We fly supplies and firefighting gear for emergency services in roadless country, and they want the pilot out of the aircraft. I'd like you to design us a tandem rotor cargo drone helicopter. It carries 1,000 kg slung underneath and takes off at no more than 2,500 kg, with that load and 400 litres of fuel on board. Get as many flying hours out of those litres as you can. It should hover at full weight at 2,000 m, cruise at 150 km/h, work on 35 °C days and land on unprepared ground. The sling may trail 25 degrees behind, and we must be able to drop the load at any moment.

With the blades off, it has to go into a 20-foot high-cube container: the opening is 2.34 m wide and 2.58 m high, and there's 5.86 m of length inside. Our ground equipment and radios are 28 V, so keep to that. No single electrical fault may cost us control, the engine or the release of the load. The ground crew also need an engine stop that they can hit from outside. Fuel and engine will sit close together, so think about fire from the start.

We'll build about 30 a year. We have machining, sheet metal, welding, plastics and composites shops, assembly and paint, and the usual outside suppliers for castings, forgings, extrusions, mouldings, springs, heat treatment, gears, rubber and circuit boards. Engines, bearings, actuators and avionics units can be bought in. Tell me plainly where you can't meet something.

The designer's answer:

## Fitting two rotors to one container

At 2,500 kg each rotor lifts 12.3 kN. The container limits the body to 5.86 m, and so the distance between the masts.

| Choice | Taken | Rejected, and why |
|---|---|---|
| Rotors | 7.5 m, masts 4.5 m apart, discs overlapping | 4.9 m discs that don't overlap: about 630 kW to hover at 2,000 m, against 443 |
| Hub heights | Both 2.2 m | Rear hub raised: 0.33 m of height is left, but each tip can flap 0.44 m up or down |
| Engine | Turbocharged petrol V8, 560 kW | Turboshaft: lighter, but at 0.40 kg/kWh against 0.27 it gives about 2.0 h from 400 l at 400 kW, against 2.8 |
| Structure | Welded steel truss, screwed skins | Bonded composite shell: lighter, but gearbox, hook and leg loads need inserts, and large panels can't simply come off |

Ideal hover power at 2,000 m is 2 × 12.26 kN × 11.7 m/s = 288 kW. I take 65% efficiency for the overlapping rotors, hence 443 kW. Fan, generators and gears add some 40 kW.

The rotors turn at 522 rpm, so the tips run at 205 m/s. At 150 km/h the advancing tip stays near Mach 0.73.

## Keeping the blades interleaved

The overlapping blades must never lose step, so gears, splines and bolted disc couplings join the rotors. No belt or clutch lies between them. The clutch, with its freewheel, sits at the engine.

A 24/48/48 gear train halves 6,000 rpm and lifts the drive to a shaft under the roof. A 12:69 bevel pair drives each mast. The two rotor gearboxes are alike, but for the hand of their gears' spirals, and face each other, which makes the rotors turn opposite ways.

| Axis | Needs | Has |
|---|---|---|
| Link shaft, each way | 890 N m at full power | 80 × 3 mm tube at 33 MPa shear; 1,400 N m disc packs |
| Each rotor | 4.1 kN m in hover at 2,000 m | 5.1 kN m |
| Swashplate actuator, three per rotor | flight load to be measured | 1.1 kN on one channel, 2.2 on both |
| Hook latch, 1,000 kg on one hook, pulling 2.5 times its weight | 11.3 kN × 0.1 friction × 59 mm = 67 N m | 90 N m rated, 200 peak |

Inside its spline grooves the mast is 43 mm thick, which gives 328 MPa of shear at full power. It is therefore hardened to 42 HRC. Each degree that a rotor tilts against its mast also bends the mast with 0.26 kN m, about 21 MPa, which reverses at every turn; that needs a fatigue test. Taper roller bearings carry it.

## Holding a 90 kN blade that twists

Spar, skins and filling weigh about 11.4 kg at a mean radius of 2.19 m: × 54.6² = 74 kN. Root, tip, weight and cuff bring the pull to about 85 kN, and I take 90. Rolling thrust bearings would rock through small angles under that load and wear in place. A bought wire-wound strap, which breaks at 300 kN, carries the pull and twists instead. A stiff cuff round it sets the pitch on a spherical bearing.

The blade has constant chord and no twist, so its spar can be extruded. Behind its thickest point the section is a single arc, so the skins can be rolled.

## Sling, legs and frame

Two bought 1,500 kg hooks hang on cross links. With 1,000 kg on one of them, the 60 × 80 × 4 mm cargo beam sees 1.42 kN m, or 60 MPa; at 2.5 times the weight and 30° of trail, about 220, against 355 at yield. Motor and backup solenoid of each hook are on different buses. At rest the latch needs only 27 N m, but in a hard manoeuvre the load can pull 2.5 times its weight. The motor is therefore geared down for 90 N m, and takes about 0.65 s to free the load.

Each hook hangs 185 mm from the middle. With the inner edge of its belly opening at 123 mm, the sling would touch it before 24° of sideways swing. The edge lies at 77 mm: at 30° the sling moves 142 mm × tan 30° = 82 mm inward at the belly, and its centre line passes 26 mm clear, or 20 on the outer side.

Skids suit rough ground. At rest, with 1,500 kg on the skids, a splayed leg, a 48 × 5 mm tube, sees about 115 MPa at its socket.

## Heat and fuel in one body

The fan draws 6 m³/s in through the eight belly openings behind the firewall. Warmed by 50 K, that air removes 350 kW, and a hood sends it out under the tail. At 2,000 m and 35 °C it removes only about 270 kW; fan and cores must be sized for the engine's heat there. Two fluted tanks hold about 447 litres between stainless firewalls. A hose joins their sumps, so one neck fills both.

Where the link shaft crosses the firewall, its coupling needs a 156 mm hole. A split steel tunnel leads from there over the coupling and closes to 2 mm round the plain tube.

## What each piece is made of

| Pieces | Material | Process at 30 a year, and what it asks |
|---|---|---|
| Truss | S355 | Sawn box tube and laser-cut plate, jig-welded |
| Middle skins | 5052, 1.9 mm | Laser-cut and rolled, so the section is made of arcs |
| End cowls | ASA, 5.8 mm | Vacuum-formed; shells split on the centre line |
| Rotor gearbox cases, covers | A356 | Sand-cast with draft, then machined |
| Masts, hubs | 42CrMo4 | Turned, milled; hubs broached |
| Blade spars; roots | 6061; 7075 | Extruded; milled |
| Cuffs | A356 | Investment-cast through the open root |
| Swashplate rings, stars | 7075 | Turned; milled |
| Tanks | HDPE | Rotomoulded in one cheap mould |
| Firewalls; shaft tunnel | Stainless 304 | Laser-cut; rolled and welded on |
| Legs; skids | 42CrMo4; 7075 | Sawn; bent |

Engine, clutch, ground gears, bearings, actuators, hooks, cooling pack, batteries and radios are bought.

## Two buses, two batteries

Each 28 V bus has its own 125 A generator, battery, power board and CAN line. It feeds one channel of every actuator, one engine-control lane, one fuel pump and one hook. Three flight computers are on both buses. If one generator served both buses, its failure would leave each 20 Ah battery to feed its 65 A bus for about 18 minutes. With two, only one bus runs down, and the other goes on alone at 111 A. One harness runs along each upper longeron in 60 mm clips. Fuel hoses cross the firewall through steel ferrules, whose packing swells shut in a fire.

The engine stop is on the starboard side, 0.95 m up; in a belly opening the crew would have to kneel for it. It lies 8 mm behind the skin in a 100 mm window, so that a hand can hit it but a passing strap can't.

## Building and servicing it

1. Weld and paint the truss; fit the landing gear.
2. Bolt in the bench-built gearboxes, then engine, exhaust and cooling pack.
3. Fit firewalls, tanks and hooks.
4. Pin the rotor gearboxes in step and bolt up the link shaft; add firewall webs, each with its half of the shaft tunnel, and roof braces.
5. Fit swashplates, heads and blades, then electrics.
6. Screw on the skins.

The cowls come off with the rotors in place. For the container, each blade leaves with its cuff once its hub pin and the top screw of its pitch link are out.

## Checked against the brief

| Target | Verdict |
|---|---|
| 1,000 kg slung | Met in the cargo beam: 220 MPa of 355; whole load path to be tested |
| 2,500 kg at take-off | Probably missed by about 50 kg. I budgeted 1,160 kg empty, but my tally, still to be weighed, is nearer 1,250; the load and 298 kg of fuel come on top. End cowls of glass fibre, as carbon would screen the antennas, and thinner middle skins must save that, plus what the droop stops below and a larger cooling pack add; still to be worked out |
| 400 litres | Met: about 447 |
| Flying hours | About 2.8 from 400 litres at 400 kW; to be tested |
| Container | Met: about 5.58 × 1.55 × 2.25 m, in 5.86 × 2.34 × 2.58 |
| Hover at 2,000 m, 150 km/h, 35 °C | To be tested. At 2,000 m and 35 °C, hover takes 305 / 0.65 + 40 = 509 kW of 560; the 65% is my estimate. The cooling pack, which removes only about 270 kW there, must be sized for it too |
| Unprepared ground | Drop tests needed. The belly is only 146 mm up; if your sites need more, the legs must grow |
| 25° trail | Met: 30°. The sling then passes the belly 186 mm × tan 30° = 107 mm aft; the opening reaches 140. Forward, the firewall leaves it only about 25° |
| Drop the load at any moment | To be tested fully loaded. The motor's 90 N m covers the 67 N m of a hard manoeuvre; the backup solenoid must be tested under the same pull, 2.5 times the load's weight |
| 28 V | Met: both generators, and all that the buses feed |
| One electrical fault | To be tested. If a generator fails, the other's 125 A covers the 111 A that its bus then needs alone. Each actuator is then left with one channel's 1.1 kN, against a flight load still to be measured |
| Fire | Only partly met: the firewall can't be sealed where the link shaft turns in it. The tunnel leaves a gap of 2 mm round the tube, about 5 cm² in all, which a ring that swells in heat must close. The middle belly openings reach 33 mm ahead of the firewall, so flame can pass under it: steel strips must close them there; flame test needed |
| Outside stop | Met: on the starboard side, 0.95 m up |

Other weak spots:

- A broken link shaft lets the rotors collide. The whole drive between them needs a fatigue-tested life, and replacement before it ends.
- On their stops, and with their own bending, the blade tips droop to about 1.9 m, within reach of a head. Stops that swing in as the rotors slow must hold the blades level, with their tips at about 2.1 m; on a slope that may not clear a head, so the crew must wait until the rotors stand still. Whoever hits the engine stop is already under both discs, and must crouch against the body until then. Whether your crews can work so is for you to say; if not, they need a radio stop.
- With the rotors stopped and the blades off their droop stops, an actuator may need 1.3 kN, more than one channel gives: both must be live before the blades are moved.
- The steel truss and metal blades cost mass that composites would save.

The model that follows doesn't have the droop stops, the fire strips and ring, a cooling pack sized for 2,000 m at 35 °C, or the lighter cowls and skins yet. They hold up its release, as do the tests and the proven life of the drive between the rotors.

design.py (build123d, millimetres) builds the pieces and their assembly, and ends with product, the parts list, where each made piece names the folder of its shop programs. Its other words: bodies: what moves as one, the first standing still; joins: how the copies of a body hold; joints: a tree, each at 0 in the pose drawn; flexible: thin and springy; stops: copies that meet at the end of a range; loops: pins that close a linkage; couples: gears, screws, belts and cables; springs: their two ends; cables: drawn only; order: each copy with the way it comes from, and how far; show: about six seconds of the product at work; bends: pressed aside as the other moves; carries: the load of its use; yearly: how many are made in a year; spec: the ratings, loads, sizes and flows of such a product; drives: what moves each axis; tools: tool points with their payload; balances: it walks, flies, swims or balances; tolerances: datums, sizes and fits that matter, by piece. Part 1 of 6:

FILE: design.py
"""Tandem-rotor cargo helicopter. The nose points to -y, port is +x, the skids stand on z = 0."""
import math
from functools import cache

from build123d import *
from build123d.topology.two_d import BRep_Builder


# ---- Main sizes
MAST_Y = 2250  # each mast from the middle
HUB_Z = 2200
ROTOR_R = 3750
STATION_Y = 1230  # the main frames, the legs and the upright seams
LINK_Z = 1400  # the link shaft
PLATE = 6.35  # steel brackets
TRANSFER_HALF = 60  # half the depth of the transfer gearbox, which stands at y = 0
TUBE = 40  # the main frame tubes
CENTRE_Y = -(TRANSFER_HALF + PLATE + TUBE / 2)  # the centre frame

# ---- Threads
# Screws without a lock nut are locked: in frame, drive and rotors by thread-locker, which also seals the holes that
# open into a gearbox; in skin, tanks and electrics by a nylon patch
PITCH = {3: 0.5, 4: 0.7, 5: 0.8, 6: 1, 8: 1.25, 10: 1.5, 12: 1.75, 14: 2, 16: 2, 20: 2.5}
CLEAR = {3: 3.4, 4: 4.5, 5: 5.5, 6: 6.6, 8: 9, 10: 11, 12: 13.5, 14: 15.5, 16: 17.5}
CAP_HEAD = {3: (5.5, 2.5), 4: (7, 3), 5: (8.5, 4), 6: (10, 5), 8: (13, 6), 10: (16, 8), 12: (18, 10), 14: (21, 12)}  # head, key
HEX_HEAD = {8: (13, 5.3), 10: (16, 6.4), 12: (18, 7.5), 14: (21, 8.8), 16: (24, 10)}  # across flats, height
LOCK_NUT = {8: (6.8, 9.2), 10: (8.4, 11.4), 12: (10.8, 14.4), 16: (14.8, 19.6)}  # hexagon, in all
FLANGE_NUT = {10: (15, 9, 11.4, 21.8), 12: (18, 11, 13.8, 26), 16: (24, 15, 18.3, 34.5)}  # DIN 6927: across flats, hexagon, in all, flange
SHOULDER = {8: (6, 11, 2.6, 4.6, 13, 5.5, 4), 12: (10, 16, 3.5, 7.7, 18, 9, 6), 16: (12, 18, 4, 9.6, 24, 10, 8), 20: (16, 22, 4.8, 13.2, 30, 14, 10)}  # ISO 7379: thread and its length, neck, head, key
RIVET_HOLE, RIVET_HEAD, RIVET_NUT = 7, 1, {False: (6.5, 12), True: (8, 16)}  # M5 blind rivet nuts, open and closed: where the thread starts and ends

SKIN, PANEL_T, END_SKIN = 6, 1.9, 5.8  # the depth of the hoops; rolled panels; formed ends
PACKER_W, PACKER_T, PANEL_HOLE = 28, 4, 6.6  # the panels lie on rubber strips, and their holes let them grow 1.6 against the frame
BELLY_Z, PYLON_Z, CAP = 150, 2000, 15  # the belly, the top of the pylon shells, the cap on them
SECTION = [(300, 74), (1295, 46), (490, 60)]  # radius and turn of bilge, side and roof
CROWN = (265, 11)  # between the legs the belly is crowned: the radius of the bilge there, and the turn from the keel to it
LAND = 10  # the straight between two of these arcs
SEAM_GAP, END_GAP, BOND = 2, 1, 0.1  # between the middle panels; between the cowls of an end; the glue under a pylon cap
# A place round the section is named by its heading: 0 at the belly, 90 at the port side, 180 at the roof.
BELLY_SEAM, ROOF_SEAM = 52, 150
CHIN_Z = 535  # each end has a seam here, so that the arch can be routed
LEG_SLOT, LEG_SLOT_HEADING = 45, 81  # half width; heading of its top
# Lines of each end. The sides taper; the end face leans back from tip and bulges, with a radius in plan; the underside
# rises by slope and sag; the pylon runs from inner to outer at its top and spreads downward; the rest are blends.
NOSE = dict(taper=400, tip=2825, lean=0.9, bulge=0.15, plan=740, corner=325, slope=0.4, sag=0.03, chine=230,
            outer=2555, outer_lean=0.09, sweep=0, inner=1655, inner_lean=0.7, width=205, side_lean=0.11, full=2.7, blend=270)
TAIL = dict(taper=220, tip=2655, lean=0.1, bulge=-0.1, plan=890, corner=190, slope=0.46, sag=0.01, chine=205,
            outer=2670, outer_lean=0.34, sweep=0.3, inner=1885, inner_lean=0.59, width=205, side_lean=0.14, full=2.3, blend=150)
ENDS = {"nose": (NOSE, -1), "tail": (TAIL, 1)}
TIP_Z, KEEL = 950, (1150, 130)  # height of each tip; where the underside starts
DEADRISE = 0.05
RIBS, RIB_POINTS, SKIN_TOLERANCE = 40, 28, 0.08
ARCH = {"nose": (305, 1950), "tail": (300, 1865)}  # half width and reach of the opening under each end
MAST_HOLE_R, CAP_EDGE = 170, 12
OPENING, OPENING_PITCH = 280, 645  # belly openings along the body
OPENING_ROWS = ((2.5, 9), (11.5, 24.5))  # headings of the inner rows, which clear the slings at 30 degrees, and of the outer rows on the bilge
BELLY_NOTCH = (285, 1060, 120)  # half width, reach and corner radius of the cut-back at each end of the belly
EXHAUST_Y, EXHAUST_Z = 690, 765
WINDOW = (165, 175, 25)  # round the exhaust: long, high, corner radius
HATCH_Y, HATCH_HEADINGS, HATCH_LONG, HATCH_LIP = -930, (108, 118), 280, 22  # fuel hatch, to starboard
HATCH_FRAME_T = PLATE
HOOP_W, HOOP_T, HOOP_ROW = 60, 5, 15  # the flat bars that carry the skin
TAB_W, TAB_SCREW = 16, 13  # the tabs that screw the cowls of an end to each other
FACE_TABS, CREST_TAB, CHIN_TAB_Y, CHIN_TAB_X = (1250, 1850), 1850, 1350, 110  # heights on the centre seam; on the chin's side and on its underside
UPPER_HOOP_END, LOWER_HOOP_END = 83, 82
LOWER_HOOP_Y = (-940, -322, 322, 940)
SIDE_SCREWS, ROOF_SCREWS, SILL_SCREW, BELLY_SCREW = (86, 101, 117, 143), (158, 173), 59, 45  # headings
# Screws far out on each cowl hold it to stays from the truss: the end, how far out, how high, the tube that bears the stay, and whether on its top
STAYS = {"Nose stay": ("nose", 1765, 840, "End strut", False), "Tail stay": ("tail", 1905, 1235, "End longeron", False), "Pylon stay": ("tail", 1950, 1575, "End longeron", True)}
STAY_PLATE = (38, 4.76)

# ---- Welded truss
TUBE_WALL, BRACE, BRACE_WALL, STUB, STUB_WALL = 2, 30, 2, 25, 1.5
FRAME_X, FLOOR_Z, MID_Z, TOP_Z = 400, 430, 840, 1270  # centre lines
STATIONS = (-STATION_Y, CENTRE_Y, STATION_Y)
STRUT_SEAT = 80  # the lower longerons run on by this
DECK_X, FOOT, FOOT_BLOCK, DECK_Z = 160, 198, (36, 50), 1310  # rails under each gearbox; half the square of its feet; a foot's block; its top
RAIL_X = 200  # the engine rails and the shelf arms
SHELF_ARM = 560
BEARER_Y = (-1130, -920, -660, -400, -190)  # under the tanks
STRAP_Y = BEARER_Y[1::2]
CARGO_BEAM, DECK_BEAM = (60, 80, 4), (40, 80, 3)  # the deck beams take each hub's moment in bending
DECK_BEAM_Z = TOP_Z + (TUBE - DECK_BEAM[1]) / 2
LEG_TIE_Z, GUSSET_Y = 635, 9.5  # the cross members behind the tops of the legs' gussets; each gusset from the middle of its post
ROOF_BRACE, ROOF_BRACE_X = 25, 290  # bolted over the tanks and the engine, to close the truss in torsion
COOLER_Y = 160  # the pads of each rotor gearbox's oil cooler, from its mast
# Each hook hangs on a cross link, and swings 30 degrees fore and aft and sideways, so that its lugs take the load in their own plane
HOOK_X, HOOK_PIN_Z, HOOK_LUG = 185, 342, (90, 9.53, 24)  # the lug's width, thickness and end radius
HOOK_LINK, HOOK_PIN, HOOK_PLAY, HOOK_SWING = (30, 52, 20), (16, 50), 0.45, 30  # the link: square, between its pins, beyond them
PAD, ENGINE_PAD = (30, 20), (60, 20)  # tapped blocks: square, height
POST_SCREW_Z = (600, 780, 1100)  # in the posts, for the firewalls
STUB_Z = 950
STRAP_X, ENGINE_FEET_Y, SHELF_PADS_Y = 358, (400, 1045), (-1290, -1780)
RADIATOR_PADS = [(364, FLOOR_Z), (220, TOP_Z)]
TRANSFER_FEET = [(175, -200), (-175, -200), (-135, -440), (135, -440)]  # from the link shaft: across, up
HANGER_PILOT, HANGER_PCD, CALIPER_HOLES = 104, 122, [(135, 25), (135, -25)]

# ---- Landing gear
SKID_D, SKID_WALL, SKID_X = 50, 6, 742  # drawn 7075: 240 MPa on the handling wheels, half its yield
SKID_RUN, SKID_TIP, SKID_TURN, SKID_BEND_R = 1400, 220, 16, 220  # half the straight; the raised tip, its angle and bend
LEG_D, LEG_WALL, LEG_SPLAY = 48, 5, 23.5
LEG_FROM, LEG_TO, SOCKET_FROM = 32, 720, 490  # along the leg, from the skid's axis
SOCKET_D, SOCKET_WALL = 60.3, 6
SADDLE_PIN, KNEE_AT, SOCKET_PIN = 56, 265, 530  # cross bolts along the leg
# Each saddle is a thin steel casting: a shoe on top of the skid with an ear at each corner, a socket for the leg, and two pierced webs
SADDLE_LONG, SADDLE_HIGH, SADDLE_WALL, SADDLE_EDGE = 180, 88, 3, 9  # the edge of its shoe stands so high over the skid's axis
SADDLE_W, SADDLE_BOLT, SADDLE_EAR, SADDLE_BOSS = 57, 80, 20, 15  # over its bosses; its bolts from the leg; round each of them
SADDLE_EYES = [(43, 45, 24), (65, 37.5, 11), (36.5, 66, 11)]  # lightening holes in each web: along, up, diameter
CROSS_D, CROSS_WALL, KNEE_REACH, KNEE_BORE_FROM, KNEE_PIN = 40, 3, 100, 48, 76  # across the front legs
KNEE_SIZE = (64, 80, 62)  # across the leg, along it, thick
WHEEL_LUG_Y, WHEEL_LUG, WHEEL_LUG_T = (30, 915), (36, -16, 100, 15), 4.76  # for the handling wheels: half foot, its height, eye height, eye radius
WHEEL_LUG_BOLT = 22  # on the skid's neutral axis
CLIP_Y, ANTENNAS = (-1000, -500, 0, 500, 1000), [(280, STATION_Y), (-280, -STATION_Y)]  # pads on the top of the truss
PLUG_OUT = [(SKID_D - 2 * SKID_WALL - 0.1, -20, 1), (SKID_D - 2 * SKID_WALL - 0.1, 0), (SKID_D, 0), (SKID_D, 6, 2)]

# ---- Transmission. Turned outlines are (diameter, z) steps; a third number is a chamfer.
# The machined joints of the cases are closed with anaerobic flange sealant
JOURNAL = 50
SEAT = JOURNAL + 0.02  # m5, under each inner ring
# Taper roller bearings: outside, overall, cone and cup width, roller, rollers, angle of race and rollers, bore
TAPER = {30210: (90, 21.75, 20, 17, 9.4, 20, 16, 14.12, JOURNAL), 30310: (110, 29.25, 27, 23, 14.1, 15, 13.13, 11.18, JOURNAL),
         32310: (110, 42.25, 40, 33, 14.1, 15, 13.13, 11.18, JOURNAL), 33013: (100, 27, 27, 21, 8.6, 26, 13.08, 11.85, 65)}
LIGHT_OD, LIGHT_T, HEAVY_OD, HEAVY_T, WIDE_T, FOOT_OD, FOOT_T = *TAPER[30210][:2], *TAPER[30310][:2], TAPER[32310][1], *TAPER[33013][:2]
LIGHT_SEAT, HEAVY_SEAT, FOOT_SEAT = LIGHT_OD - 0.08, HEAVY_OD - 0.09, FOOT_OD - 0.08  # round each cup: still tight in aluminium at 90 C
SHIM = 0.5  # behind the cups, chosen to set end play and the bevel gears' mesh
HANGER_SEAT = LIGHT_OD - 0.02  # M7, so that the ball bearing keeps its play
END_SPLINE, WHEEL_SPLINE, SPLINE_PLAY = (2, 20), (2, 28), 0.08  # module, teeth
END_LONG, END_RELIEF, END_PILOT = 51, 25, (45, 8)  # the splined end of every shaft that takes a yoke; the pilot that centres the yoke
YOKE_LONG, YOKE_EAR, YOKE_PCD, EAR_R, YOKE_BOSS, YOKE_SEAT = 70, 15, 116, 14, 76, 52
SEAL_LAND = (65, 34)  # hardened and plunge-ground; the splines are fitted with sealant
YOKE_OUT = [(SEAL_LAND[0], 0, 1.5), SEAL_LAND, (YOKE_BOSS, 42), (YOKE_BOSS, YOKE_LONG - YOKE_EAR), (YOKE_PCD + 2 * EAR_R + 1, YOKE_LONG - YOKE_EAR), (YOKE_PCD + 2 * EAR_R + 1, YOKE_LONG)]
YOKE_IN = [(END_PILOT[0], 0, 1), (END_PILOT[0], END_RELIEF + 1), (36.4, END_RELIEF + 1, 1), (36.4, YOKE_SEAT), (58, YOKE_SEAT), (58, YOKE_LONG, 0.5)]
YOKE_CAP_OUT, YOKE_CAP_IN = [(56, 0, 0.5), (56, 5, 0.5)], [(CLEAR[12], 0), (CLEAR[12], 5)]
PACK = 11  # a disc pack, over its bushes
# Each pack is held by four fitted shoulder screws with lock nuts: their ground shanks take the 7.7 kN, at 68 MPa, in reamed ears
FITTED, FITTED_HOLE = 12, 12.03
# Between the clutch and the transfer gearbox a spool with two packs takes up 1.5 of offset, so that the engine can move on its mounts
SPOOL_LONG = 80
SPOOL_HALF = [(70, SPOOL_LONG / 2 - YOKE_EAR), (YOKE_PCD + 2 * EAR_R + 1, SPOOL_LONG / 2 - YOKE_EAR), (YOKE_PCD + 2 * EAR_R + 1, SPOOL_LONG / 2)]
SPOOL_IN = [(62, -SPOOL_LONG / 2, 0.5), (62, SPOOL_LONG / 2, 0.5)]
LINK_D, LINK_WALL, TUBE_YOKE_LONG, TUBE_YOKE_EAR = 80, 3, 40, 20
TUBE_YOKE_OUT = [(YOKE_PCD + 2 * EAR_R + 1, 0), (YOKE_PCD + 2 * EAR_R + 1, TUBE_YOKE_EAR), (LINK_D, TUBE_YOKE_EAR), (LINK_D, TUBE_YOKE_LONG), (LINK_D - 2 * LINK_WALL - 0.1, TUBE_YOKE_LONG), (LINK_D - 2 * LINK_WALL - 0.1, TUBE_YOKE_LONG + 15, 1)]
TUBE_YOKE_IN = [(62, 0, 0.5), (62, TUBE_YOKE_LONG + 15, 0.5)]
HANGER_Y, HANGER_BEARING = STATION_Y + 15, (JOURNAL, 90, 20)
HANGER_OUT = [(HANGER_PILOT, -14, 1), (HANGER_PILOT, -5), (140, -5, 0.5), (140, 13, 0.5)]
HANGER_IN = [(80, -14, 0.5), (80, -10), (HANGER_SEAT, -10), (HANGER_SEAT, 13, 1)]
BRAKE_D = 200
# Transfer gearbox: 24, 48 and 48 teeth halve the engine's speed
# They run at 38 m/s, so they come ground and matched from the gear maker, as the bevel pairs do
SPUR_MODULE, PINION_TEETH, WHEEL_TEETH, SPUR_FACE, SPUR_PLAY = 5, 24, 48, 45, 0.15
SPUR_GRADE = f"module {SPUR_MODULE}, {SPUR_FACE} wide, case-hardened to 60 HRC, flanks ground to ISO 1328 grade 4, crowned and tip-relieved"
IDLER_DROP = SPUR_MODULE * WHEEL_TEETH
INPUT_DROP = IDLER_DROP + SPUR_MODULE * (PINION_TEETH + WHEEL_TEETH) / 2
CONE_SEAT, SHAFT_SHOULDER = 25, 46  # from the middle of the box
WHEEL_WEB, WHEEL_RECESS, WHEEL_EYES = 14, (88, 196), (142, 6, 36)  # web; recess from, to; holes: circle, count, diameter
CASE_FLANGE, CASE_ROOM, CASE_BACK, CASE_BOSS, CASE_RIB, PILLAR = 14, 27, 34, 112, (14, 48), 36
CASE_RADII = {"room": (128, 68), "wall": (135, 75), "bolts": (144, 84), "flange": (153, 93)}  # round a wheel, round the pinion and the sump
SUMP_DROP = INPUT_DROP + 40  # the oil is drawn off under the pinion, so that it runs dry
CASE_DOWELS = [(144, -160), (-144, -80)]
SEAL_AT = 50  # the yoke seal's inner face
# Rotor gearbox, with z = 0 on the link shaft: one spiral bevel pair of 12 and 69 teeth, 1,300 MPa on its flanks at full power
# The pair comes ground and matched from a gear maker, left-handed for one rotor and right-handed for the other; it is drawn to its pitch cones
BEVEL_MODULE, BEVEL_TEETH, RING_TEETH = 6, 12, 69
TOE, HEEL = 141, 205  # the teeth, from the mast
BEVEL_SET = f"ground spiral bevel reducer set {BEVEL_TEETH}:{RING_TEETH}, module {BEVEL_MODULE}, spiral 25 deg, crowned, 60 HRC, matched crown wheel and pinion shaft, 300 kW at 3000 rpm"
RING_BORE, RING_WEB, RING_BACK, RING_BOLTS = 170, -50, -66, (200, 18)
CONE_ONE, CONE_TWO, PINION_SHOULDER = 214, 385, 62  # the backs of the pinion's bearings; what the first one abuts
PAD_FACE, QUILL_D, QUILL_PCD, QUILL_START, QUILL_END = 254, 126, 146, CONE_ONE + 2, CONE_TWO + 18
QUILL_RING = (120, 3, PAD_FACE - 8)  # O-ring: bore, cord, where it lies
QUILL_GROOVE = [(d, QUILL_RING[2] + z) for d, z in ((QUILL_D - 0.05, -2), (QUILL_D - 4.8, -2), (QUILL_D - 4.8, 2), (QUILL_D - 0.05, 2))]
QUILL_OUT = [(QUILL_D - 0.05, QUILL_START, 1), *QUILL_GROOVE, (QUILL_D - 0.05, PAD_FACE), (162, PAD_FACE, 0.5), (162, PAD_FACE + 14, 0.5), (QUILL_D, PAD_FACE + 14), (QUILL_D, QUILL_END, 1)]
QUILL_IN = [(HEAVY_SEAT, QUILL_START, 1), (HEAVY_SEAT, CONE_ONE + WIDE_T + SHIM), (96, CONE_ONE + WIDE_T + SHIM), (96, CONE_TWO - HEAVY_T), (HEAVY_SEAT, CONE_TWO - HEAVY_T), (HEAVY_SEAT, QUILL_END - 14), (HEAVY_OD + 2, QUILL_END - 14), (HEAVY_OD + 2, QUILL_END, 1)]
PINION_SPACER = CONE_TWO - CONE_ONE - TAPER[32310][2] - TAPER[30310][2]  # faced to set the pinion bearings' preload
PINION_SPACER_OUT, PINION_SPACER_IN = [(60, 0, 0.5), (60, PINION_SPACER, 0.5)], [(JOURNAL + 0.1, 0, 0.5), (JOURNAL + 0.1, PINION_SPACER, 0.5)]
CARRIER_OUT, CARRIER_IN = [(HEAVY_OD + 2.09, 0, 1), (HEAVY_OD + 2.09, 14, 0.5)], [(70, 0, 0.5), (70, 4), (80, 4), (80, 14, 1)]
BOX_BOTTOM, BOX_TOP, BOX_FLANGE, BOX_R, BOX_WALL, BOX_DECK, BOX_ROOF = DECK_Z - LINK_Z, 90, 20, 246, (217, 227), 208, 14
BOX_PILOT, BOX_FOOT_R, BOX_PAD, SIGHT_PAD, BOX_RIB, BOX_DRAFT = 438, 22, 166, (60, 236, -5), 10, 1.5
BOX_RIBS, BOX_RIB_TOP = (0, 30, 45, 135, 150, 180, 210, 225, 315, 330), 50
COVER_SCREWS, COVER_T, COVER_SPIGOT, SUMP = (472, 12, 15), 10, 4, (126, -143, 82, -134)  # sump: outside, its bottom, pocket, its floor
SIGHT_Z, PICKUP_Z, BREATHER_AT = -55, -28, (-140, -80)
RIG_R, RIG_PIN = 78, 8  # a pin through the bottom cover into each gear hub holds the rotors interleaved while the link shaft is bolted up
SLEEVE_PILOT, SLEEVE_PCD, SLEEVE_LONG, SLEEVE_CUP, GUIDE_PCD = 150, 184, 170, 146, 104
SLEEVE_OUT = [(SLEEVE_PILOT - 0.05, -3.5, 1), (SLEEVE_PILOT - 0.05, 0), (206, 0, 0.5), (206, 14, 0.5), (156, 14), (128, SLEEVE_CUP - 20), (128, SLEEVE_LONG, 1)]
SLEEVE_IN = [(138, -3.5, 0.5), (138, 14), (114, SLEEVE_CUP - 30), (HEAVY_SEAT, SLEEVE_CUP - 26), (HEAVY_SEAT, SLEEVE_CUP + SHIM), (72, SLEEVE_CUP + SHIM), (72, SLEEVE_LONG, 1)]
# Round-rooted splines take the 5.1 kN m of full power at 100 MPa; one groove is left out, so that each hub fits one way only
MAST_D, MAST_GROOVES, GROOVE_W, GROOVE_DEEP, GROOVE_ROOT = JOURNAL - 0.03, 16, 5, 3.5, 2
HUB_H, HUB_BUSH = 66, (72, 20)  # the rotor hub's height; the clamp sleeve that is sunk in its underside
GEAR_HUB_FOOT = -84  # the shoulder of the lower bearing, which sits on the gear hub's nose
MAST_FOOT, MAST_TOP, MAST_PIN_Z, MAST_THREAD = GEAR_HUB_FOOT - FOOT_T + 1, HUB_Z + HUB_H / 2 - LINK_Z, -25, 35
MAST_SPLINES, MAST_LEAD = (117, HUB_H - HUB_BUSH[1] + 5), 1.5
GEAR_HUB_OUT = [(TAPER[33013][-1] + 0.02, MAST_FOOT, 1), (TAPER[33013][-1] + 0.02, GEAR_HUB_FOOT), (76, GEAR_HUB_FOOT), (76, RING_BACK - 16), (226, RING_BACK - 16, 0.5), (226, RING_BACK, 0.5), (RING_BORE - 0.04, RING_BACK), (RING_BORE - 0.04, RING_BACK + 10, 1), (100, RING_BACK + 10), (80, RING_BACK + 20), (80, 0, 1)]
GEAR_HUB_IN = [(JOURNAL - 2 * GROOVE_DEEP, MAST_FOOT, 1), (JOURNAL - 2 * GROOVE_DEEP, 0, 1)]
SPACER_LONG = BOX_TOP + SLEEVE_CUP - HEAVY_T
MAST_ROUNDS = [(MAST_D, MAST_FOOT, SPACER_LONG - 2), (SEAT, SPACER_LONG - 2, SPACER_LONG + 28), (MAST_D, SPACER_LONG + 28, MAST_TOP)]
SPACER_OUT, SPACER_IN = [(64, 0, 0.5), (64, SPACER_LONG, 0.5)], [(JOURNAL + 0.1, 0, 0.5), (JOURNAL + 0.1, SPACER_LONG, 0.5)]
WASHER_OUT, WASHER_IN = [(72, 0, 0.5), (72, 10, 0.5)], [(CLEAR[16], 0), (CLEAR[16], 10)]
ACTUATOR_R, ACTUATOR_ANGLES, CLEVIS_SCREW = 160, (30, 150, 270), 36
# Oil: each gearbox has a pump and cooler, which draws from its bottom and feeds three jets
JET_D, JET_THREAD, TAIL_LONG, DRAIN_AT = 3, 8, 25, (-100, 0)
MESH_JET = (0, (TOE + HEEL) / 2)  # in the roof of each rotor gearbox, over the middle of the pinion's teeth
JETS = {"Mast sleeve": (112, 64, 154, 30), "Pinion cartridge": (-90, QUILL_D / 2, 310, 17)}  # angle, radius and height of the port; depth of its jet
COOLER, COOLER_OFFSET, COOLER_TAB, COOLER_PORTS = (170, 300, 110), 95, 6, (50, 95, 140, 185)  # size; its middle from its screws; tab; inlet and three outlets

# ---- Engine and its systems
CRANK_Z = LINK_Z - INPUT_DROP
ENGINE = ("liquid-cooled turbocharged 8-cylinder piston motor, V8, 560 kW at 6000 rpm, 890 N m, with two-lane control unit, air filter, water-cooled charge cooler, "
          "lagged headers and turbine, fan pump, and two 28 V 125 A starter-generators, each with its own control box: contactor, fuse and overvoltage cut-out")
FLYWHEEL_Y, FLYWHEEL_D, FLYWHEEL_T, CLUTCH_BOLTS = 320, 300, 25, (270, 6)
BLOCK_Y, BANK_Y, BANK_HIGH, ENGINE_END = 350, (450, 1000), 330, 1130
ENGINE_MOUNT, BOX_MOUNT = (75, 30, 3, 12, 18), (20, 20, 2, 6, 12)  # rubber mounts: diameter, height, plate, thread, stud
ENGINE_FOOT_Z, ENGINE_FOOT_T = MID_Z + TUBE / 2 + ENGINE_PAD[1] + ENGINE_MOUNT[1], 13
EXHAUST_D, EXHAUST_WALL, EXHAUST_X, EXHAUST_FLANGE, EXHAUST_BOLTS = 85, 1.5, (354, 675), 128, (108, 4, 45)
JACKET = (10, 20, 240)  # keeps the exhaust's heat off the skin: wall, from, to
# The fan draws 6 m3/s in through the belly, past the engine and through the cores; warmed by 50 K that is 350 kW, and a hood leads it out under the tail
RADIATOR_SIZE, RADIATOR_Z, RADIATOR_TAB, FAN_D, FAN_DEEP = (690, 900, 130), 755, 5, 600, 80
RADIATOR_Y = STATION_Y + TUBE / 2 + PAD[1]
RADIATOR_BACK = RADIATOR_Y + RADIATOR_SIZE[2]
HOOD_T, HOOD_BEND, HOOD_LAP, HOOD_END, HOOD_TAPER = 1.52, 3, 55, 1820, 15
HOOD_Z, HOOD_SCREW_Z = (320, 480, 1075), (400, 700, 1000)  # its lower edge at the front and at the back, and its top
# On the starter-generators of the port and the starboard bus
CONTROL_BOXES = {1: (-170, 0, ENGINE_END, ENGINE_END + 60, CRANK_Z + 90, CRANK_Z + 190), -1: (-370, -240, ENGINE_END, ENGINE_END + 60, CRANK_Z - 90, CRANK_Z + 10)}
FAN_PUMP = (90, CRANK_Z - 90, ENGINE_END + 20)
FIREWALL_T, FIREWALL_HOLES = 0.76, [(-240, 1200), (240, 1200)]
# Two webs carry the firewall between tanks and engine out to the skin; their edges and openings are closed with fire sealant
WEB_TONGUE, WEB_SHAFT_HOLE, WEB_WINDOW = FRAME_X + TUBE / 2 - 3.5, 156, (262, 297, 1307, 1343)  # up to the firewall's edge; round the link shaft; round the roof brace
# A split tunnel leads from the shaft's hole over its coupling, and the tunnel's end fits closely round the plain tube
TUNNEL = {"Tunnel sleeve": (WEB_SHAFT_HOLE, 70), "Tunnel end": (LINK_D + 4, FIREWALL_T)}  # bore, length
WEB_SCREWS = [(120, FLOOR_Z - (TUBE + PAD[0]) / 2), (120, TOP_Z + (TUBE + PAD[0]) / 2), *[(FRAME_X + (TUBE + PAD[0]) / 2, z) for z in (700, 1100)]]
TANK_SIZE, TANK_R, TANK_WALL, TANK_GAP = (326, 1070, 690), 40, 5, 6
TANK_X, TANK_Y = (TANK_SIZE[0] + TANK_GAP) / 2, (CENTRE_Y - STATION_Y) / 2
TANK_FLUTES, FLUTE = (-400, -200, 0, 200, 400), (45, 10, 470)  # stiffen each side: radius, depth, height
PUMP_AT, FILLER_AT, SUMP_AT, TANK_PORT, PORT_SCREWS = 420, -335, 130, 50, (76, 4, 45)
NECK_D, NECK_RISE, NECK_END, SUMP_STUB = 40, 55, (-300, 0, 62), (38, 47, 30)  # the filler reaches to the hatch; the stub for the balance hose: diameter, reach, drop
TANK_FLOOR, SUMP_HOLE, TANK_BUFFER = (670, 1060, 1.52), 110, (600, 60, 15)  # the buffers hand the tanks' fore-and-aft load to the middle cross members
PORT_FLANGE, GASKET_T = (94, 4), 1.2  # the rivet nuts' heads stop the gasket at a sixth of squeeze
STRAP_W, STRAP_T, STRAP_BEND, STRAP_TOE, STRAP_HEEL = 40, 1.52, 2, 16, 25  # a plate on each toe reaches to the bend; the four hold 15 kN
HOOK = "electric cargo hook 1500 kg: spring-return load beam, dead-centre latch with gear motor 28 V 5 A, 90 N m, and backup release solenoid, load cell, CAN"
HOOK_PIVOT, HOOK_OPEN, LATCH_PIVOT, LATCH_OPEN = (48, 0, -105), 70, (-56, 0, -52), 18
BEAM_TIP = (LATCH_PIVOT[0] - HOOK_PIVOT[0], 3, 9)  # from the beam's pivot, and its radius; it bears straight under the latch's pivot
BEAM_ROOM, BEAM_HEEL = 24, (6, -10)  # the heel, of this radius and at this angle, meets the roof of the beam's slot when it is open

# ---- Swashplate and its links. Heights are from the centre of its ball.
SWASH_Z, STROKE = 1850, 100
GUIDE_D, GUIDE_NECK, BALL_D, BALL_HALF = 70, 76, 104, 30
GUIDE_FOOT = LINK_Z + BOX_TOP + SLEEVE_LONG
GUIDE_STOP = SWASH_Z - GUIDE_FOOT + STROKE / 2 + BALL_HALF  # where its circlip stands
GUIDE_OUT = [(71.95, -4, 0.5), (71.95, 0), (122, 0, 0.5), (122, 10, 0.5), (GUIDE_NECK, 10), (GUIDE_NECK, GUIDE_STOP - STROKE - 2 * BALL_HALF), (GUIDE_D - 0.08, GUIDE_STOP - STROKE - 2 * BALL_HALF),
             (GUIDE_D - 0.08, GUIDE_STOP), (67, GUIDE_STOP), (67, GUIDE_STOP + 2.65), (GUIDE_D - 0.08, GUIDE_STOP + 2.65), (GUIDE_D - 0.08, GUIDE_STOP + 8, 1)]
GUIDE_IN = [(58, -4), (58, GUIDE_STOP + 8)]
SEAT_D, SEAT_H = 124, 14
SWASH_BEARING = (150, 176, 13)
RACE_TOP = SWASH_BEARING[2] - SEAT_H
FIXED_PCD, TURNING_PCD = 137, 190
FIXED_OUT, FIXED_IN = [(150, -SEAT_H, 0.5), (150, RACE_TOP), (156, RACE_TOP), (156, SEAT_H + 4, 1)], [(SEAT_D, -SEAT_H, 0.5), (SEAT_D, SEAT_H), (108, SEAT_H), (108, SEAT_H + 4)]
TURNING_OUT, TURNING_IN = [(204, -SEAT_H - 3, 0.5), (204, RACE_TOP, 0.5)], [(170, -SEAT_H - 3), (170, -SEAT_H), (176, -SEAT_H), (176, RACE_TOP, 0.5)]
STAR_T, STAR_RISE, ARM_W, FIXED_BORE = 22, 7, 18, 112
FIXED_EYE_Z, TURNING_EYE_Z = -SEAT_H - STAR_RISE - STAR_T / 2, RACE_TOP + STAR_T / 2
LINK_R, SCISSOR_R = 144, 128
EYE_D, EYE_W, EYE_BALL, BALL_W, SHANK, SHANK_THREAD = 26, 10.5, 19.05, 22, 43, 20  # rod end M10, with a wide ball
ROD_D, ROD_ENGAGED, ROD_THREAD = 16, 15, 24
FINE_PITCH, ROD_FLATS = 1.25, (13, 20)  # a pitch rod's upper thread is fine, so one turn tracks its blade by 0.25, or 0.16 degrees; its flats: across, long
SCISSOR, SCISSOR_W, SCISSOR_T, KNUCKLE = 105, 40, 18, 20  # between pins; wide; thick; the tongue in each fork
COLLAR_WALL, COLLAR_H, COLLAR_PIN, DRIVE_COLLAR_Z, ANCHOR_COLLAR_Z = 10, 22, 24, 1985, 1692
CLEVIS_PIN_Z, CLEVIS = 32, (28, 92, 10, 12)  # across, long, foot, cheek

# ---- Rotor head: x runs out along a blade, +y toward its leading edge
BLADE_PITCH, CONING, TORQUE_OFFSET = 7, 3, 10  # built into the hub; the offset toward the leading edge lets the blade's pull balance the drive torque
PITCH_RANGE, CYCLIC, FLAP, LAG = (-8, 22), 10, 7, 3  # FLAP: to the stop, each way from the coning
HUB_REACH, HUB_ARM, HUB_WAIST, CAP_PCD = 84, 76, 25, 66  # arm's end and width; the fillet between two arms
HUB_SLOT, SLOT_D = 40, 125  # the bottom of each arm's slot, and the cutter that it is round to
PIN_X, PIN, PIN_POCKET = 60, (20, 40), 36  # the pin that holds each blade
PIN_SEAT = PIN[1] / 2 - 0.1
CAP_OUT, CAP_IN = [(80, 0, 0.5), (80, 8, 1.5)], [(CLEAR[16], 0), (CLEAR[16], 8)]
PIVOT_X, HORN_X, HORN_Y = 110, 130, 90
# A strap of wound wire carries the blade's 90 kN, under a third of its strength, and twists for pitch; its wires lie apart in urethane, so that none frets
TIE_EYE, TIE_NECK, TIE_FLARE, TIE_SLOT = (38, 16), (22, 12), 45, 16.2  # across and thick at its spools, and between them
# The cuff turns on a spherical bearing; its horn ring comes down on the flange of the pivot sleeve, which is the droop and flap stop
PIVOT_BEARING, PIVOT_BALL = (50, 70, 20), 61  # bore, outside, wide
PIVOT_FLANGE, PIVOT_PILOT, PIVOT_BORE, PIVOT_LONG, PIVOT_SCREWS, PIVOT_SINK = (76, 10), (50, 3), 44, 100, (22, 22), (11, 6.5)
PIVOT_OUT = [(PIVOT_PILOT[0] - 0.04, -PIVOT_PILOT[1], 0.5), (PIVOT_PILOT[0] - 0.04, 0), (PIVOT_FLANGE[0], 0, 0.5), (*PIVOT_FLANGE, 0.5), (PIVOT_BEARING[0] - 0.04, PIVOT_FLANGE[1]), (PIVOT_BEARING[0] - 0.04, PIVOT_LONG, 1)]
PIVOT_IN = [(PIVOT_BORE, -PIVOT_PILOT[1], 0.5), (PIVOT_BORE, PIVOT_LONG, 1)]
HORN_FROM, HORN_RING, HORN_BORE, HORN_ARM = 98.7, (100, 80, 20), 62, (14, 12)  # the ring: wide, high, corner radius; the arm's half height at the ring, and at its eye
CUFF_FROM, CUFF_TAPER, CUFF_TO = 124, (190, 340), 405
CUFF_ROOT, CUFF_TIP, CUFF_HOLLOW = (100, 78, 20), (85, 51, 19), [(89.6, 69.6, 15), (74.5, 41, 14.5)]  # wide, high, corner radius
CUFF_MOUTH, CUFF_LAP, CUFF_SCREW_Z = (91, 71, 15.5), 16, 11  # milled for the horn ring's spigot; two screws in each side hold it
# The lag dampers lie inside the cuff: a pad on each side, whose PTFE face bears on the end of the pivot sleeve
DAMPER_X, DAMPER_PAD = 163, (40, 20, 36)  # long, thick, high
BLADE_PIN_X, BLADE_PIN, DRAG_PIN_X, DRAG_PIN = 360, (20, 50), 392, (10, 50)  # the one takes the strap's pull; the other, flush, holds the blade in line with its cuff
# The heavy nose and light tail balance it at 27% of its chord; it pulls 90 kN at 522 rpm
CHORD, THICKNESS, TRAILING_EDGE = 220, 0.14, 2.5
ROOT_FROM, FORK_END, FLARE_FROM, BLADE_FROM, TIP_LONG = 332, 381, 440, 690, 70
FORK_W, FORK_T = 72, 40.6
SPAR, SPAR_WALL = (-22, 26, 10), 4  # its hollow: from, to, half height
BLADE_SKIN, SKIN_FROM, EDGE_STRIP = 0.61, -10, 14  # sheet; where its lap on the spar starts; the strip between the skins at the trailing edge
TANG_LONG, TANG_PIN, TANG_PINS = 150, (12, 30), (716, 750, 784, 818)
WEIGHT, WEIGHT_X = (30, 45, 19), 3610  # pinned in each spar, and sawn to length so that the three blades of a rotor balance

# ---- Electrics, in the nose
SHEET, SHEET_BEND = 2.28, 3  # 5052 sheet and its inside radius
SHELF_HALF, SHELF_Y, SHELF_LIP = 235, (-1812, -1262), 28
SHELF_Z = MID_Z + BRACE / 2 + PAD[1]
BATTERY, BATTERY_AT, BATTERY_LUG = (165, 130, 150), (92, -1385), 78  # size; port one's middle; its screws, fore and aft
AVIONICS_Y, AVIONICS_MOUNTS = -1615, (172, 70)
TRAY_HALF, TRAY_LONG, TRAY_HIGH, TRAY_LIP, LID_SCREWS = 210, 250, 95, 24, (225, 95)
TRAY_Z = SHELF_Z + SHEET + BOX_MOUNT[1]
GROMMET_D, GROMMET_BORE, GROMMET_Y, GROMMET_Z = 50, 42, (-70, 0, 70), 50
STANDOFF, BOARD_T, BOARD_CORNER = 10, 1.6, 3
POWER_BOARD, POWER_AT, FLIGHT_BOARD, FLIGHT_AT, BOARD_EDGE = (190, 110), (100, 60), (110, 76), (130, -72), 7
POWER_POST = (8, 0)  # bears the push on the fuses
# Sockets, from the middle of each board
OUTLETS = {name: (-66 + 22 * k, 40) for k, name in enumerate([f"{rotor} {k}" for rotor in ("front", "rear") for k in (1, 2, 3)] + ["engine"])}
OUTLETS.update({"coolers": (-66, -40), "hook": (-44, -40), "brake": (-22, -40), "pump": (66, -40)})
POWER_SOCKETS = {**OUTLETS, "plus": (-84, 10), "minus": (-84, -12), "avionics": (2, -40), "stop": (26, -40)}
PEG_D, PEG_X, PEG_Y = 3, 8, 3.2  # the pegs of the Mega-Fit sockets
FLIGHT_SOCKETS = {name: (-32 + 17 * k, 29) for k, name in enumerate(("bus", "gnss", "radio", "sensor", "speed"))}
# Units under the shelf: size, then the middle of each; two screws hold each from above
UNDER_SHELF = {"Radio": ((110, 80, 28), [(-100, -1560), (100, -1560)]), "Radar altimeter": ((110, 80, 36), [(-80, -1680)]), "Camera": ((60, 60, 70), [(80, -1680)])}
UNIT_SCREW = 22
# The stop button looks out of a window in the starboard side, at the height of the waist stubs; its bracket: wide, thick, bend
STOP_X, STOP_Y, STOP_HOLE, STOP_BRACKET, STOP_WINDOW = 538, 10, 22.3, (50, 4.76, 6), (100, 100, 25)
CLIP_D, CLIP_REACH, CLIP_T = 60, 44, 2.5
HARNESS_X, HARNESS_Z, LAY = FRAME_X - CLIP_REACH, TOP_Z + TUBE / 2 + PAD[1] + CLIP_D / 2 + CLIP_T, 11


# ======================================================================== Helpers
X, Y, Z = Vector(1, 0, 0), Vector(0, 1, 0), Vector(0, 0, 1)
LOW = (Align.CENTER, Align.CENTER, Align.MIN)
HIGH = (Align.CENTER, Align.CENTER, Align.MAX)
CUT = Mode.SUBTRACT


def sin(a):
    return math.sin(math.radians(a))


def cos(a):
    return math.cos(math.radians(a))


def tan(a):
    return math.tan(math.radians(a))


def polar(r, a):
    return (r * cos(a), r * sin(a))


def ring(pcd, count, start=0):
    """A bolt circle."""
    return [polar(pcd / 2, start + 360 * k / count) for k in range(count)]


def corners(x, y):
    return [(x, y), (-x, y), (-x, -y), (x, -y)]


def facing(point, way, across=None):
    """A place at point whose z runs along way."""
    return Location(Plane(origin=point, z_dir=way, x_dir=across))


def on(z, points, way=1):
    """Places on the face at z, which looks up or down."""
    return [Pos(x, y, z) * Rot(0 if way > 0 else 180, 0, 0) for x, y in points]


def hole(d, depth):
    Cylinder(d / 2, depth, align=HIGH, mode=CUT)


def tapped(d, depth):
    """A blind thread, drilled two pitches deeper."""
    hole(d, depth)
    hole(d - PITCH[d], depth + 2 * PITCH[d])


def block(x0, x1, y0, y1, z0, z1, mode=Mode.ADD):
    with Locations(((x0 + x1) / 2, (y0 + y1) / 2, (z0 + z1) / 2)):
        Box(abs(x1 - x0), abs(y1 - y0), abs(z1 - z0), mode=mode)


def rod(d, a, b, mode=Mode.ADD):
    """A cylinder from one point to another."""
    run = Vector(b) - Vector(a)
    with Locations(facing(a, run)):
        Cylinder(d / 2, run.length, align=LOW, mode=mode)


def hollow_corners(sketch):
    """The corners of a sketch's outlines in which a cutter leaves its radius."""
    found = []
    for face in sketch.faces():
        for corner in face.outer_wire().vertices():
            if sum(face.is_inside(corner.center() + Vector(*polar(0.1, 7.5 * k + 3))) for k in range(48)) > 25:
                found.append(corner)
    return found


def chain(steps, end_r):
    """(diameter, z, chamfer) steps of a turned outline as (r, z) corners; its end faces run toward end_r."""
    points = [(end_r, steps[0][1])] + [(s[0] / 2, s[1]) for s in steps] + [(end_r, steps[-1][1])]
    out = []
    for k, s in enumerate(steps, 1):
        here = Vector(*points[k])
        if len(s) > 2:
            out += [tuple(here + (Vector(*points[n]) - here).normalized() * s[2])[:2] for n in (k - 1, k + 1)]
        else:
            out.append(points[k])
    return out


def half_section(outside, inside=None):
    """The sketch that a turned piece is revolved from."""
    bore = chain(inside, 1000) if inside else [(0, outside[0][1]), (0, outside[-1][1])]
    with BuildSketch(Plane.XZ) as sketch:
        Polygon(*chain(outside, 0), *bore[::-1], align=None)
    return sketch.sketch


def belt(circles, z=0):
    """The face that a band round these (x, y, r) circles encloses; they are listed anticlockwise."""
    def leave(a, b):
        run = Vector(b[0] - a[0], b[1] - a[1])
        return math.degrees(math.atan2(run.Y, run.X) - math.acos((a[2] - b[2]) / run.length))

    def at(c, a):
        return (c[0] + c[2] * cos(a), c[1] + c[2] * sin(a), z)

    edges = []
    for before, c, after in zip(circles[-1:] + circles, circles, circles[1:] + circles[:1]):
        a, b = leave(before, c), leave(c, after)
        edges += [Edge.make_three_point_arc(at(c, a), at(c, a + (b - a) % 360 / 2), at(c, b)), Edge.make_line(at(c, b), at(after, b))]
    return Face(Wire(edges))


def toothed(module, teeth, backlash, z=0, tip=1.0, root=1.25):
    """The face of an involute gear or spline, 20 degrees, with a tooth on +x."""
    pitch_r = module * teeth / 2
    base_r, tip_r = pitch_r * cos(20), pitch_r + tip * module

    def half(r):
        lean = math.acos(min(base_r / r, 1))
        return math.degrees((math.pi * module / 2 - backlash) / (2 * pitch_r) + tan(20) - math.radians(20) - math.tan(lean) + lean)

    # The root curves into the flank as a hob's rounded corner leaves it
    corner, deep, foot = 0.2 * module, (root - 0.2) * module, []
    land = math.pi * module / 4 - root * module * tan(20) + backlash / 2 - corner * tan(35)
    for lean in (0, 35, 55, 65, 70):
        run, below = deep * tan(lean) + corner * sin(lean), pitch_r - deep - corner * cos(lean)
        foot.append((math.hypot(run, below), 180 / teeth - math.degrees((land - deep * tan(lean)) / pitch_r + math.atan(run / below))))
    flank, edges = [foot[-1]] + [(r, half(r)) for r in ((foot[-1][0] + tip_r) / 2, tip_r)], []
    for k in range(teeth):
        at = lambda points, side, tooth=k: [(*polar(r, 360 * tooth / teeth + side * a), z) for r, a in points]
        edges += [Edge.make_three_point_arc(*at(curve, side)) for curve in (foot[:3], foot[2:], flank) for side in (-1, 1)]
        edges += [Edge.make_three_point_arc(*at([flank[2], (tip_r, 0), (tip_r, -flank[2][1])], 1)), Edge.make_line(*at(foot[:1], 1), *at(foot[:1], -1, k + 1))]
    return Face(Wire(edges))


# ======================================================================== Standard parts
@cache
def make_cap_screw(d, length):
    head, key = CAP_HEAD[d]
    with BuildPart() as screw:
        revolve(half_section([(d, -length, min(0.6, d / 8)), (d, 0), (head, 0), (head, d, d / 10)]), Axis.Z)
        with BuildSketch(Plane.XY.offset(d)):
            RegularPolygon(key / 2, 6, major_radius=False)
        extrude(amount=-0.55 * d, mode=CUT)
    return screw.part


@cache
def make_hex_bolt(d, length):
    flats, high = HEX_HEAD[d]
    with BuildPart() as bolt:
        with BuildSketch():
            RegularPolygon(flats / 2, 6, major_radius=False)
        extrude(amount=high)
        revolve(half_section([(d, -length, 0.6), (d, 0)]), Axis.Z)
    return bolt.part


@cache
def make_button_screw(d, length):
    with BuildPart() as screw:
        revolve(half_section([(d, -length, 0.6), (d, 0), (1.9 * d, 0), (1.9 * d, 0.08 * d), (1.72 * d, 0.22 * d), (0.8 * d, 0.55 * d)]), Axis.Z)
        with BuildSketch(Plane.XY.offset(0.55 * d)):
            RegularPolygon(0.3 * d, 6, major_radius=False)
        extrude(amount=-0.35 * d, mode=CUT)
    return screw.part


@cache
def make_lock_nut(d):
    flats, (hexagon, high) = HEX_HEAD[d][0], LOCK_NUT[d]
    with BuildPart() as nut:
        with BuildSketch():
            RegularPolygon(flats / 2, 6, major_radius=False)
        extrude(amount=hexagon)
        revolve(half_section([(0.94 * flats, hexagon), (0.8 * flats, high)]), Axis.Z)
        Cylinder(d / 2, high, align=LOW, mode=CUT)
    return nut.part


@cache
def make_flange_nut(d):
    flats, hexagon, high, flange = FLANGE_NUT[d]
    with BuildPart() as nut:
        with BuildSketch():
            RegularPolygon(flats / 2, 6, major_radius=False)
        extrude(amount=hexagon)
        revolve(half_section([(flange, 0), (flange, 0.15 * d), (flats - 1, d / 3), (flats - 1, hexagon), (1.2 * d, high)]), Axis.Z)
        Cylinder(d / 2, high, align=LOW, mode=CUT)
    return nut.part


@cache
def make_jam_nut(d):
    with BuildPart() as nut:
        with BuildSketch():
            RegularPolygon(HEX_HEAD[d][0] / 2, 6, major_radius=False)
            Circle(d / 2, mode=CUT)
        extrude(amount=d / 2)
    return nut.part


@cache
def make_rivet_nut(grip, closed):
    """An M5 blind rivet nut as set, with the underside of its head on z = 0."""
    end = -RIVET_NUT[closed][1]
    with BuildPart() as nut:
        revolve(half_section([(6.9, end - closed, 0.4), (6.9, -grip - 1.4), (9.4, -grip - 1.4), (9.4, -grip), (RIVET_HOLE, -grip), (RIVET_HOLE, 0), (10, 0), (10, RIVET_HEAD)]), Axis.Z)
        with Locations((0, 0, RIVET_HEAD)):
            hole(5.6, RIVET_HEAD + RIVET_NUT[closed][0])
            hole(5, RIVET_HEAD - end)
    return nut.part


@cache
def make_dowel(d, length):
    with BuildPart() as pin:
        revolve(half_section([(d, 0, d / 10), (d, length, d / 10)]), Axis.Z)
    return pin.part


# ======================================================================== Skin
def section_arcs():
    """(centre x, centre z, radius, first heading, last heading) of the port bilge, side and roof."""
    x, z, a, port = 0, BELLY_Z, 0, []
    for r, turn in SECTION:
        port.append([x - r * sin(a), z + r * cos(a), r, a, a + turn])
        a += turn
        x, z = port[-1][0] + r * sin(a) + LAND * cos(a), port[-1][1] - r * cos(a) + LAND * sin(a)
    return [(cx - port[2][0], *rest) for cx, *rest in port]


BILGE, SIDE, ROOF = section_arcs()


def middle_arcs():
    """The arcs right round the middle body, with its crowned belly."""
    (cx, cz, was, _, top), (r, a) = BILGE, CROWN
    bilge = (cx + (was - r) * sin(top), cz - (was - r) * cos(top), r, a, top)
    crown = r + (bilge[0] - LAND * cos(a)) / sin(a)
    belly = (0, bilge[1] + (crown - r) * cos(a) - LAND * sin(a), crown, -a, a)
    other = lambda arc, about: (-arc[0], arc[1], arc[2], 2 * about - arc[4], 2 * about - arc[3])
    return [other(SIDE, 0), other(bilge, 0), belly, bilge, SIDE, (*ROOF[:4], 360 - ROOF[3]), other(SIDE, 180)]


ARCS = middle_arcs()


def arc_at(heading):
    return next(arc for arc in ARCS if arc[3] <= heading <= arc[4])


def on_skin(heading, y, depth=0, side=1):
    """A place on the middle body, with z outward and x along the body."""
    cx, cz, r = arc_at(heading)[:3]
    out = Vector(side * sin(heading), 0, -cos(heading))
    return facing(Vector(side * cx, y, cz) + out * (r - depth), out, Y)


def along_skin(heading, mm):
    return heading + math.degrees(mm / arc_at(heading)[2])


def contour(first, last, depth, y):
    """The edges across the body at y, between two headings and at a depth under the skin, and their two ends."""
    runs = [[(cx + (r - depth) * sin(h), y, cz - (r - depth) * cos(h)) for h in (max(a, first), (max(a, first) + min(b, last)) / 2, min(b, last))]
            for cx, cz, r, a, b in ARCS if a < last and b > first]
    return [Edge.make_three_point_arc(*run) for run in runs] + [Edge.make_line(p[2], q[0]) for p, q in zip(runs, runs[1:])], (runs[0][0], runs[-1][2])


def band(first, last, outer, inner, y):
    """The face between two such contours."""
    (a, a_ends), (b, b_ends) = (contour(first, last, depth, y) for depth in (outer, inner))
    return Face(Wire(a + b + [Edge.make_line(p, q) for p, q in zip(a_ends, b_ends)]))


def blend(a, b, width):
    """The greater of two distances, with the corner between them rounded."""
    return max(a, b) + (max(width - abs(a - b), 0) / width) ** 3 * width / 6

def outside_end(lines, x, s, z):
    """How far a point lies outside an end of the body; s runs from the middle toward that end."""
    run, rise, drop = max(s - STATION_Y - 40, 0), min(z - TIP_Z, 900), PYLON_Z - z
    wide = x * (1 + lines["taper"] * (run / 1400) ** 2 / 600)
    side = -1e9
    for cx, cz, r, a, b in (BILGE, SIDE, ROOF):
        h = min(max((math.degrees(math.atan2(wide - cx, cz - z)) + 90) % 360 - 90, a), b)
        side = max(side, (wide - cx) * sin(h) + (cz - z) * cos(h) - r)
    face = (s - lines["tip"] + lines["lean"] * rise + lines["bulge"] * rise ** 2 / 1000 + x * x / (2 * lines["plan"])) / math.hypot(1, lines["lean"])
    far, near = lines["outer"] + lines["outer_lean"] * drop - lines["sweep"] * drop ** 2 / 1000, lines["inner"] - lines["inner_lean"] * drop
    half, n = lines["width"] + lines["side_lean"] * drop, lines["full"]
    pylon = ((abs((2 * s - far - near) / (far - near)) ** n + abs(x / half) ** n) ** (1 / n) - 1) * half
    upper = -blend(-blend(side, face, lines["corner"]), -pylon, lines["blend"] * min(0.15 + run / 1000, 1))
    past = s - KEEL[0]
    under = (KEEL[1] + lines["slope"] * past + lines["sag"] * past ** 2 / 1000 + DEADRISE * x - z) / math.hypot(1, lines["slope"])
    return blend(upper, under, lines["chine"])


def crossing(distance, inside, outside):
    for _ in range(22):
        middle = (inside + outside) / 2
        inside, outside = (middle, outside) if distance(middle) < 0 else (inside, middle)
    return inside


@cache
def rib(end, number):
    """Points of one port half section of an end, from crest to keel. The ribs fan out from the upright seam to the level top of the pylon."""
    (lines, way), fan = ENDS[end], 90 * number / RIBS
    at = lambda r, x: (x, STATION_Y + r * sin(fan), PYLON_Z - r * cos(fan))
    skin = lambda r, x: outside_end(lines, *at(r, x))
    crest, keel = (crossing(lambda r: skin(r, 0), 1000, far) for far in (100, 2300))
    middle, long = (crest + keel) / 2, (keel - crest) / 2
    wide, points = crossing(lambda x: skin(middle, x), 0, 800), []
    for k in range(RIB_POINTS + 1):
        u, v = -long * cos(180 * k / RIB_POINTS), round(wide * sin(180 * k / RIB_POINTS), 6)
        t = crossing(lambda t: skin(middle + t * u, t * v), 0.3, 1.5)
        x, s, z = at(middle + t * u, t * v)
        points.append(Vector(x, way * s, z))
    return points


def inner_rib(end, number):
    """The same points, one wall further in; those in the middle plane and in the two end planes stay there."""
    lines, points = ENDS[end][0], []
    skin = lambda p: outside_end(lines, p.X, abs(p.Y), p.Z)
    for p in rib(end, number):
        out = Vector(*[skin(p + step / 10) - skin(p) for step in (X, Y, Z)]).normalized()
        free = Vector(out.X * (p.X > 0), out.Y * (number > 0), out.Z * (number < RIBS))
        points.append(p - free * END_SKIN / free.dot(out))
    return points


def fair(points):
    return Edge.make_spline(points, parameters=list(range(len(points))))


@cache
def end_wall(end, gap=0):
    """The port half of an end's wall, lofted through its ribs; it stops a gap short of the middle."""
    sections = []
    for number in range(RIBS + 1):
        outer, inner = ([Vector(max(p.X, gap), p.Y, p.Z) for p in side(end, number)] for side in (rib, inner_rib))
        sections.append(Wire([fair(outer), Edge.make_line(outer[-1], inner[-1]), fair(inner), Edge.make_line(outer[0], inner[0])]))
    return Solid.make_loft(sections)


def faired(shape):
    """A lofted skin holds its lines to SKIN_TOLERANCE, not to microns."""
    for corner in shape.vertices():
        BRep_Builder().UpdateVertex(corner.wrapped, SKIN_TOLERANCE)
    return shape


def end_screws(end, side):
    return [on_skin(h, ENDS[end][1] * (STATION_Y + HOOP_ROW), 0, side) for h in SIDE_SCREWS + ROOF_SCREWS]


def behind_end(end, start, ray, across, spots, wide):
    """Where a ray meets an end: the place of a flat tab behind it, and those of its screws, which lie along across."""
    skin = lambda p: outside_end(ENDS[end][0], abs(p.X), abs(p.Y), p.Z)
    point = start + ray * crossing(lambda t: skin(start + ray * t), 0, 900)
    out = Vector(*[skin(point + step) - skin(point - step) for step in (X, Y, Z)]).normalized()
    place = facing(point, out, across - out * across.dot(out))
    heights = lambda x, r: [crossing(lambda z: skin((place * Pos(x + u, v, z)).position), -9, 9) for u, v in ring(2 * r, 8)]
    lowest = min(min(heights(x, wide / 2)) for x in spots)
    return place * Pos(0, 0, round(lowest, 2) - SKIN + 0.1), [place * Pos(x, 0, round(max(heights(x, 4.75)), 2)) for x in spots]


@cache
def seam_tabs(end):
    """Where a tab lies behind the centre seam or the port chin seam, and its two screws, the port or upper one first."""
    way = ENDS[end][1]
    seams = [(Vector(0, way * MAST_Y, z), Y * way, X) for z in FACE_TABS] + [(Vector(0, way * MAST_Y, CREST_TAB), -Y * way, X)]
    seams += [(Vector(0, way * CHIN_TAB_Y, CHIN_Z), X, Z), (Vector(CHIN_TAB_X, way * CHIN_TAB_Y, CHIN_Z), Y * way, Z)]
    tabs = [behind_end(end, *seam, (TAB_SCREW, -TAB_SCREW), TAB_W) for seam in seams]
    return tabs[:-2], tabs[-2:]


@cache
def stay_plate(name):
    """Where the plate of a port stay lies, and its screw."""
    end, far, z = STAYS[name][:3]
    return behind_end(end, Vector(0, ENDS[end][1] * far, z), X, Y, (0,), STAY_PLATE[0])


def mirrored(place, side):
    """A place on the port side, or its like to starboard."""
    plane = Plane(place)
    return facing(*[Vector(side * v.X, v.Y, v.Z) for v in (plane.origin, plane.z_dir, plane.x_dir)])


def stay_screws(end, side):
    return [mirrored(stay_plate(name)[1][0], side) for name in STAYS if STAYS[name][0] == end]


def shell_screws(end, side):
    return end_screws(end, side) + stay_screws(end, side) + [mirrored(screws[0], side) for tabs in seam_tabs(end) for _, screws in tabs]


def chin_screws(end, side):
    return [mirrored(screws[1], side) for _, screws in seam_tabs(end)[1]]


@cache
def make_seam_tab():
    with BuildPart() as tab:
        with BuildSketch():
            SlotCenterToCenter(2 * TAB_SCREW, TAB_W)
            with Locations((TAB_SCREW, 0), (-TAB_SCREW, 0)):
                Circle(2.5, mode=CUT)
        extrude(amount=-PLATE)
    return tab.part


@cache
def make_end_shell(end, side):
    wall, way = end_wall(end, END_GAP / 2), ENDS[end][1]
    with BuildPart() as shell:
        add(wall)
        split(bisect_by=Plane.XY.offset(CHIN_Z + END_GAP))
        split(bisect_by=Plane((0, way * (STATION_Y + SEAM_GAP / 2), 0), z_dir=Y * way))
        with Locations(*[place * Pos(0, 0, 5) for place in shell_screws(end, 1)]):
            hole(CLEAR[5], 15)
        if side < 0:
            mirror(about=Plane.YZ, mode=Mode.REPLACE)
    return faired(shell.part)


@cache
def make_chin(end):
    wall, way, (half, reach) = end_wall(end), ENDS[end][1], ARCH[end]
    with BuildPart() as chin:
        add(wall)
        split(bisect_by=Plane.XY.offset(CHIN_Z), keep=Keep.BOTTOM)
        split(bisect_by=Plane((0, way * (STATION_Y + LEG_SLOT), 0), z_dir=Y * way))
        with BuildSketch():
            SlotOverall(2 * reach, 2 * half, rotation=90)
        extrude(amount=CHIN_Z, mode=CUT)
        with Locations(*[place * Pos(0, 0, 5) for place in chin_screws(end, 1)]):
            hole(CLEAR[5], 15)
        mirror(about=Plane.YZ)
    return faired(chin.part)


@cache
def make_pylon_cap(end, side):
    top = [Vector(side * p.X, p.Y, 0) for p in rib(end, RIBS)]
    outline = Face(Wire([fair(top), Edge.make_line(top[-1], top[0])]))
    with BuildPart() as cap:
        extrude(outline, CAP, Z)
        fillet(cap.edges().group_by(Axis.Z)[-1].sort_by(SortBy.LENGTH)[-1], CAP_EDGE)
        with Locations((0, ENDS[end][1] * MAST_Y, CAP)):
            hole(2 * MAST_HOLE_R, CAP)
    return cap.part


PANEL_END = STATION_Y - SEAM_GAP / 2
SIDE_SPAN = (along_skin(BELLY_SEAM, SEAM_GAP / 4), along_skin(ROOF_SEAM, -SEAM_GAP / 4))
UPPER_SCREW_Y = (HOOP_ROW - STATION_Y, CENTRE_Y + HOOP_ROW, STATION_Y - HOOP_ROW)
SIDE_HOLES = [(h, y) for y in UPPER_SCREW_Y for h in SIDE_SCREWS] + [(SILL_SCREW, y) for y in LOWER_HOOP_Y]
ROOF_HOLES = [(h, y) for y in UPPER_SCREW_Y for a in ROOF_SCREWS for h in (a, 360 - a)]
BELLY_HOLES = [(h, y) for y in LOWER_HOOP_Y for h in (-BELLY_SCREW, BELLY_SCREW)]
HATCH_HOLES = [(along_skin(HATCH_HEADINGS[k], (1 - 2 * k) * HATCH_LIP / 2), HATCH_Y + way * (HATCH_LONG / 2 - 40)) for k in (0, 1) for way in (-1, 1)]
EXHAUST_HEADING = 90 + math.degrees(math.asin((EXHAUST_Z - SIDE[1]) / SIDE[2]))
STOP_HEADING = 90 + math.degrees(math.asin((STUB_Z - SIDE[1]) / SIDE[2]))


def hatch_span(grow):
    return along_skin(HATCH_HEADINGS[0], -grow), along_skin(HATCH_HEADINGS[1], grow)


def hatch_patch(grow, outer, inner):
    """The hatch's outline, grown all round, between two depths; drawn to port."""
    face = band(*hatch_span(grow), outer, inner, HATCH_Y - HATCH_LONG / 2 - grow)
    return Solid.extrude(face, Y * (HATCH_LONG + 2 * grow))
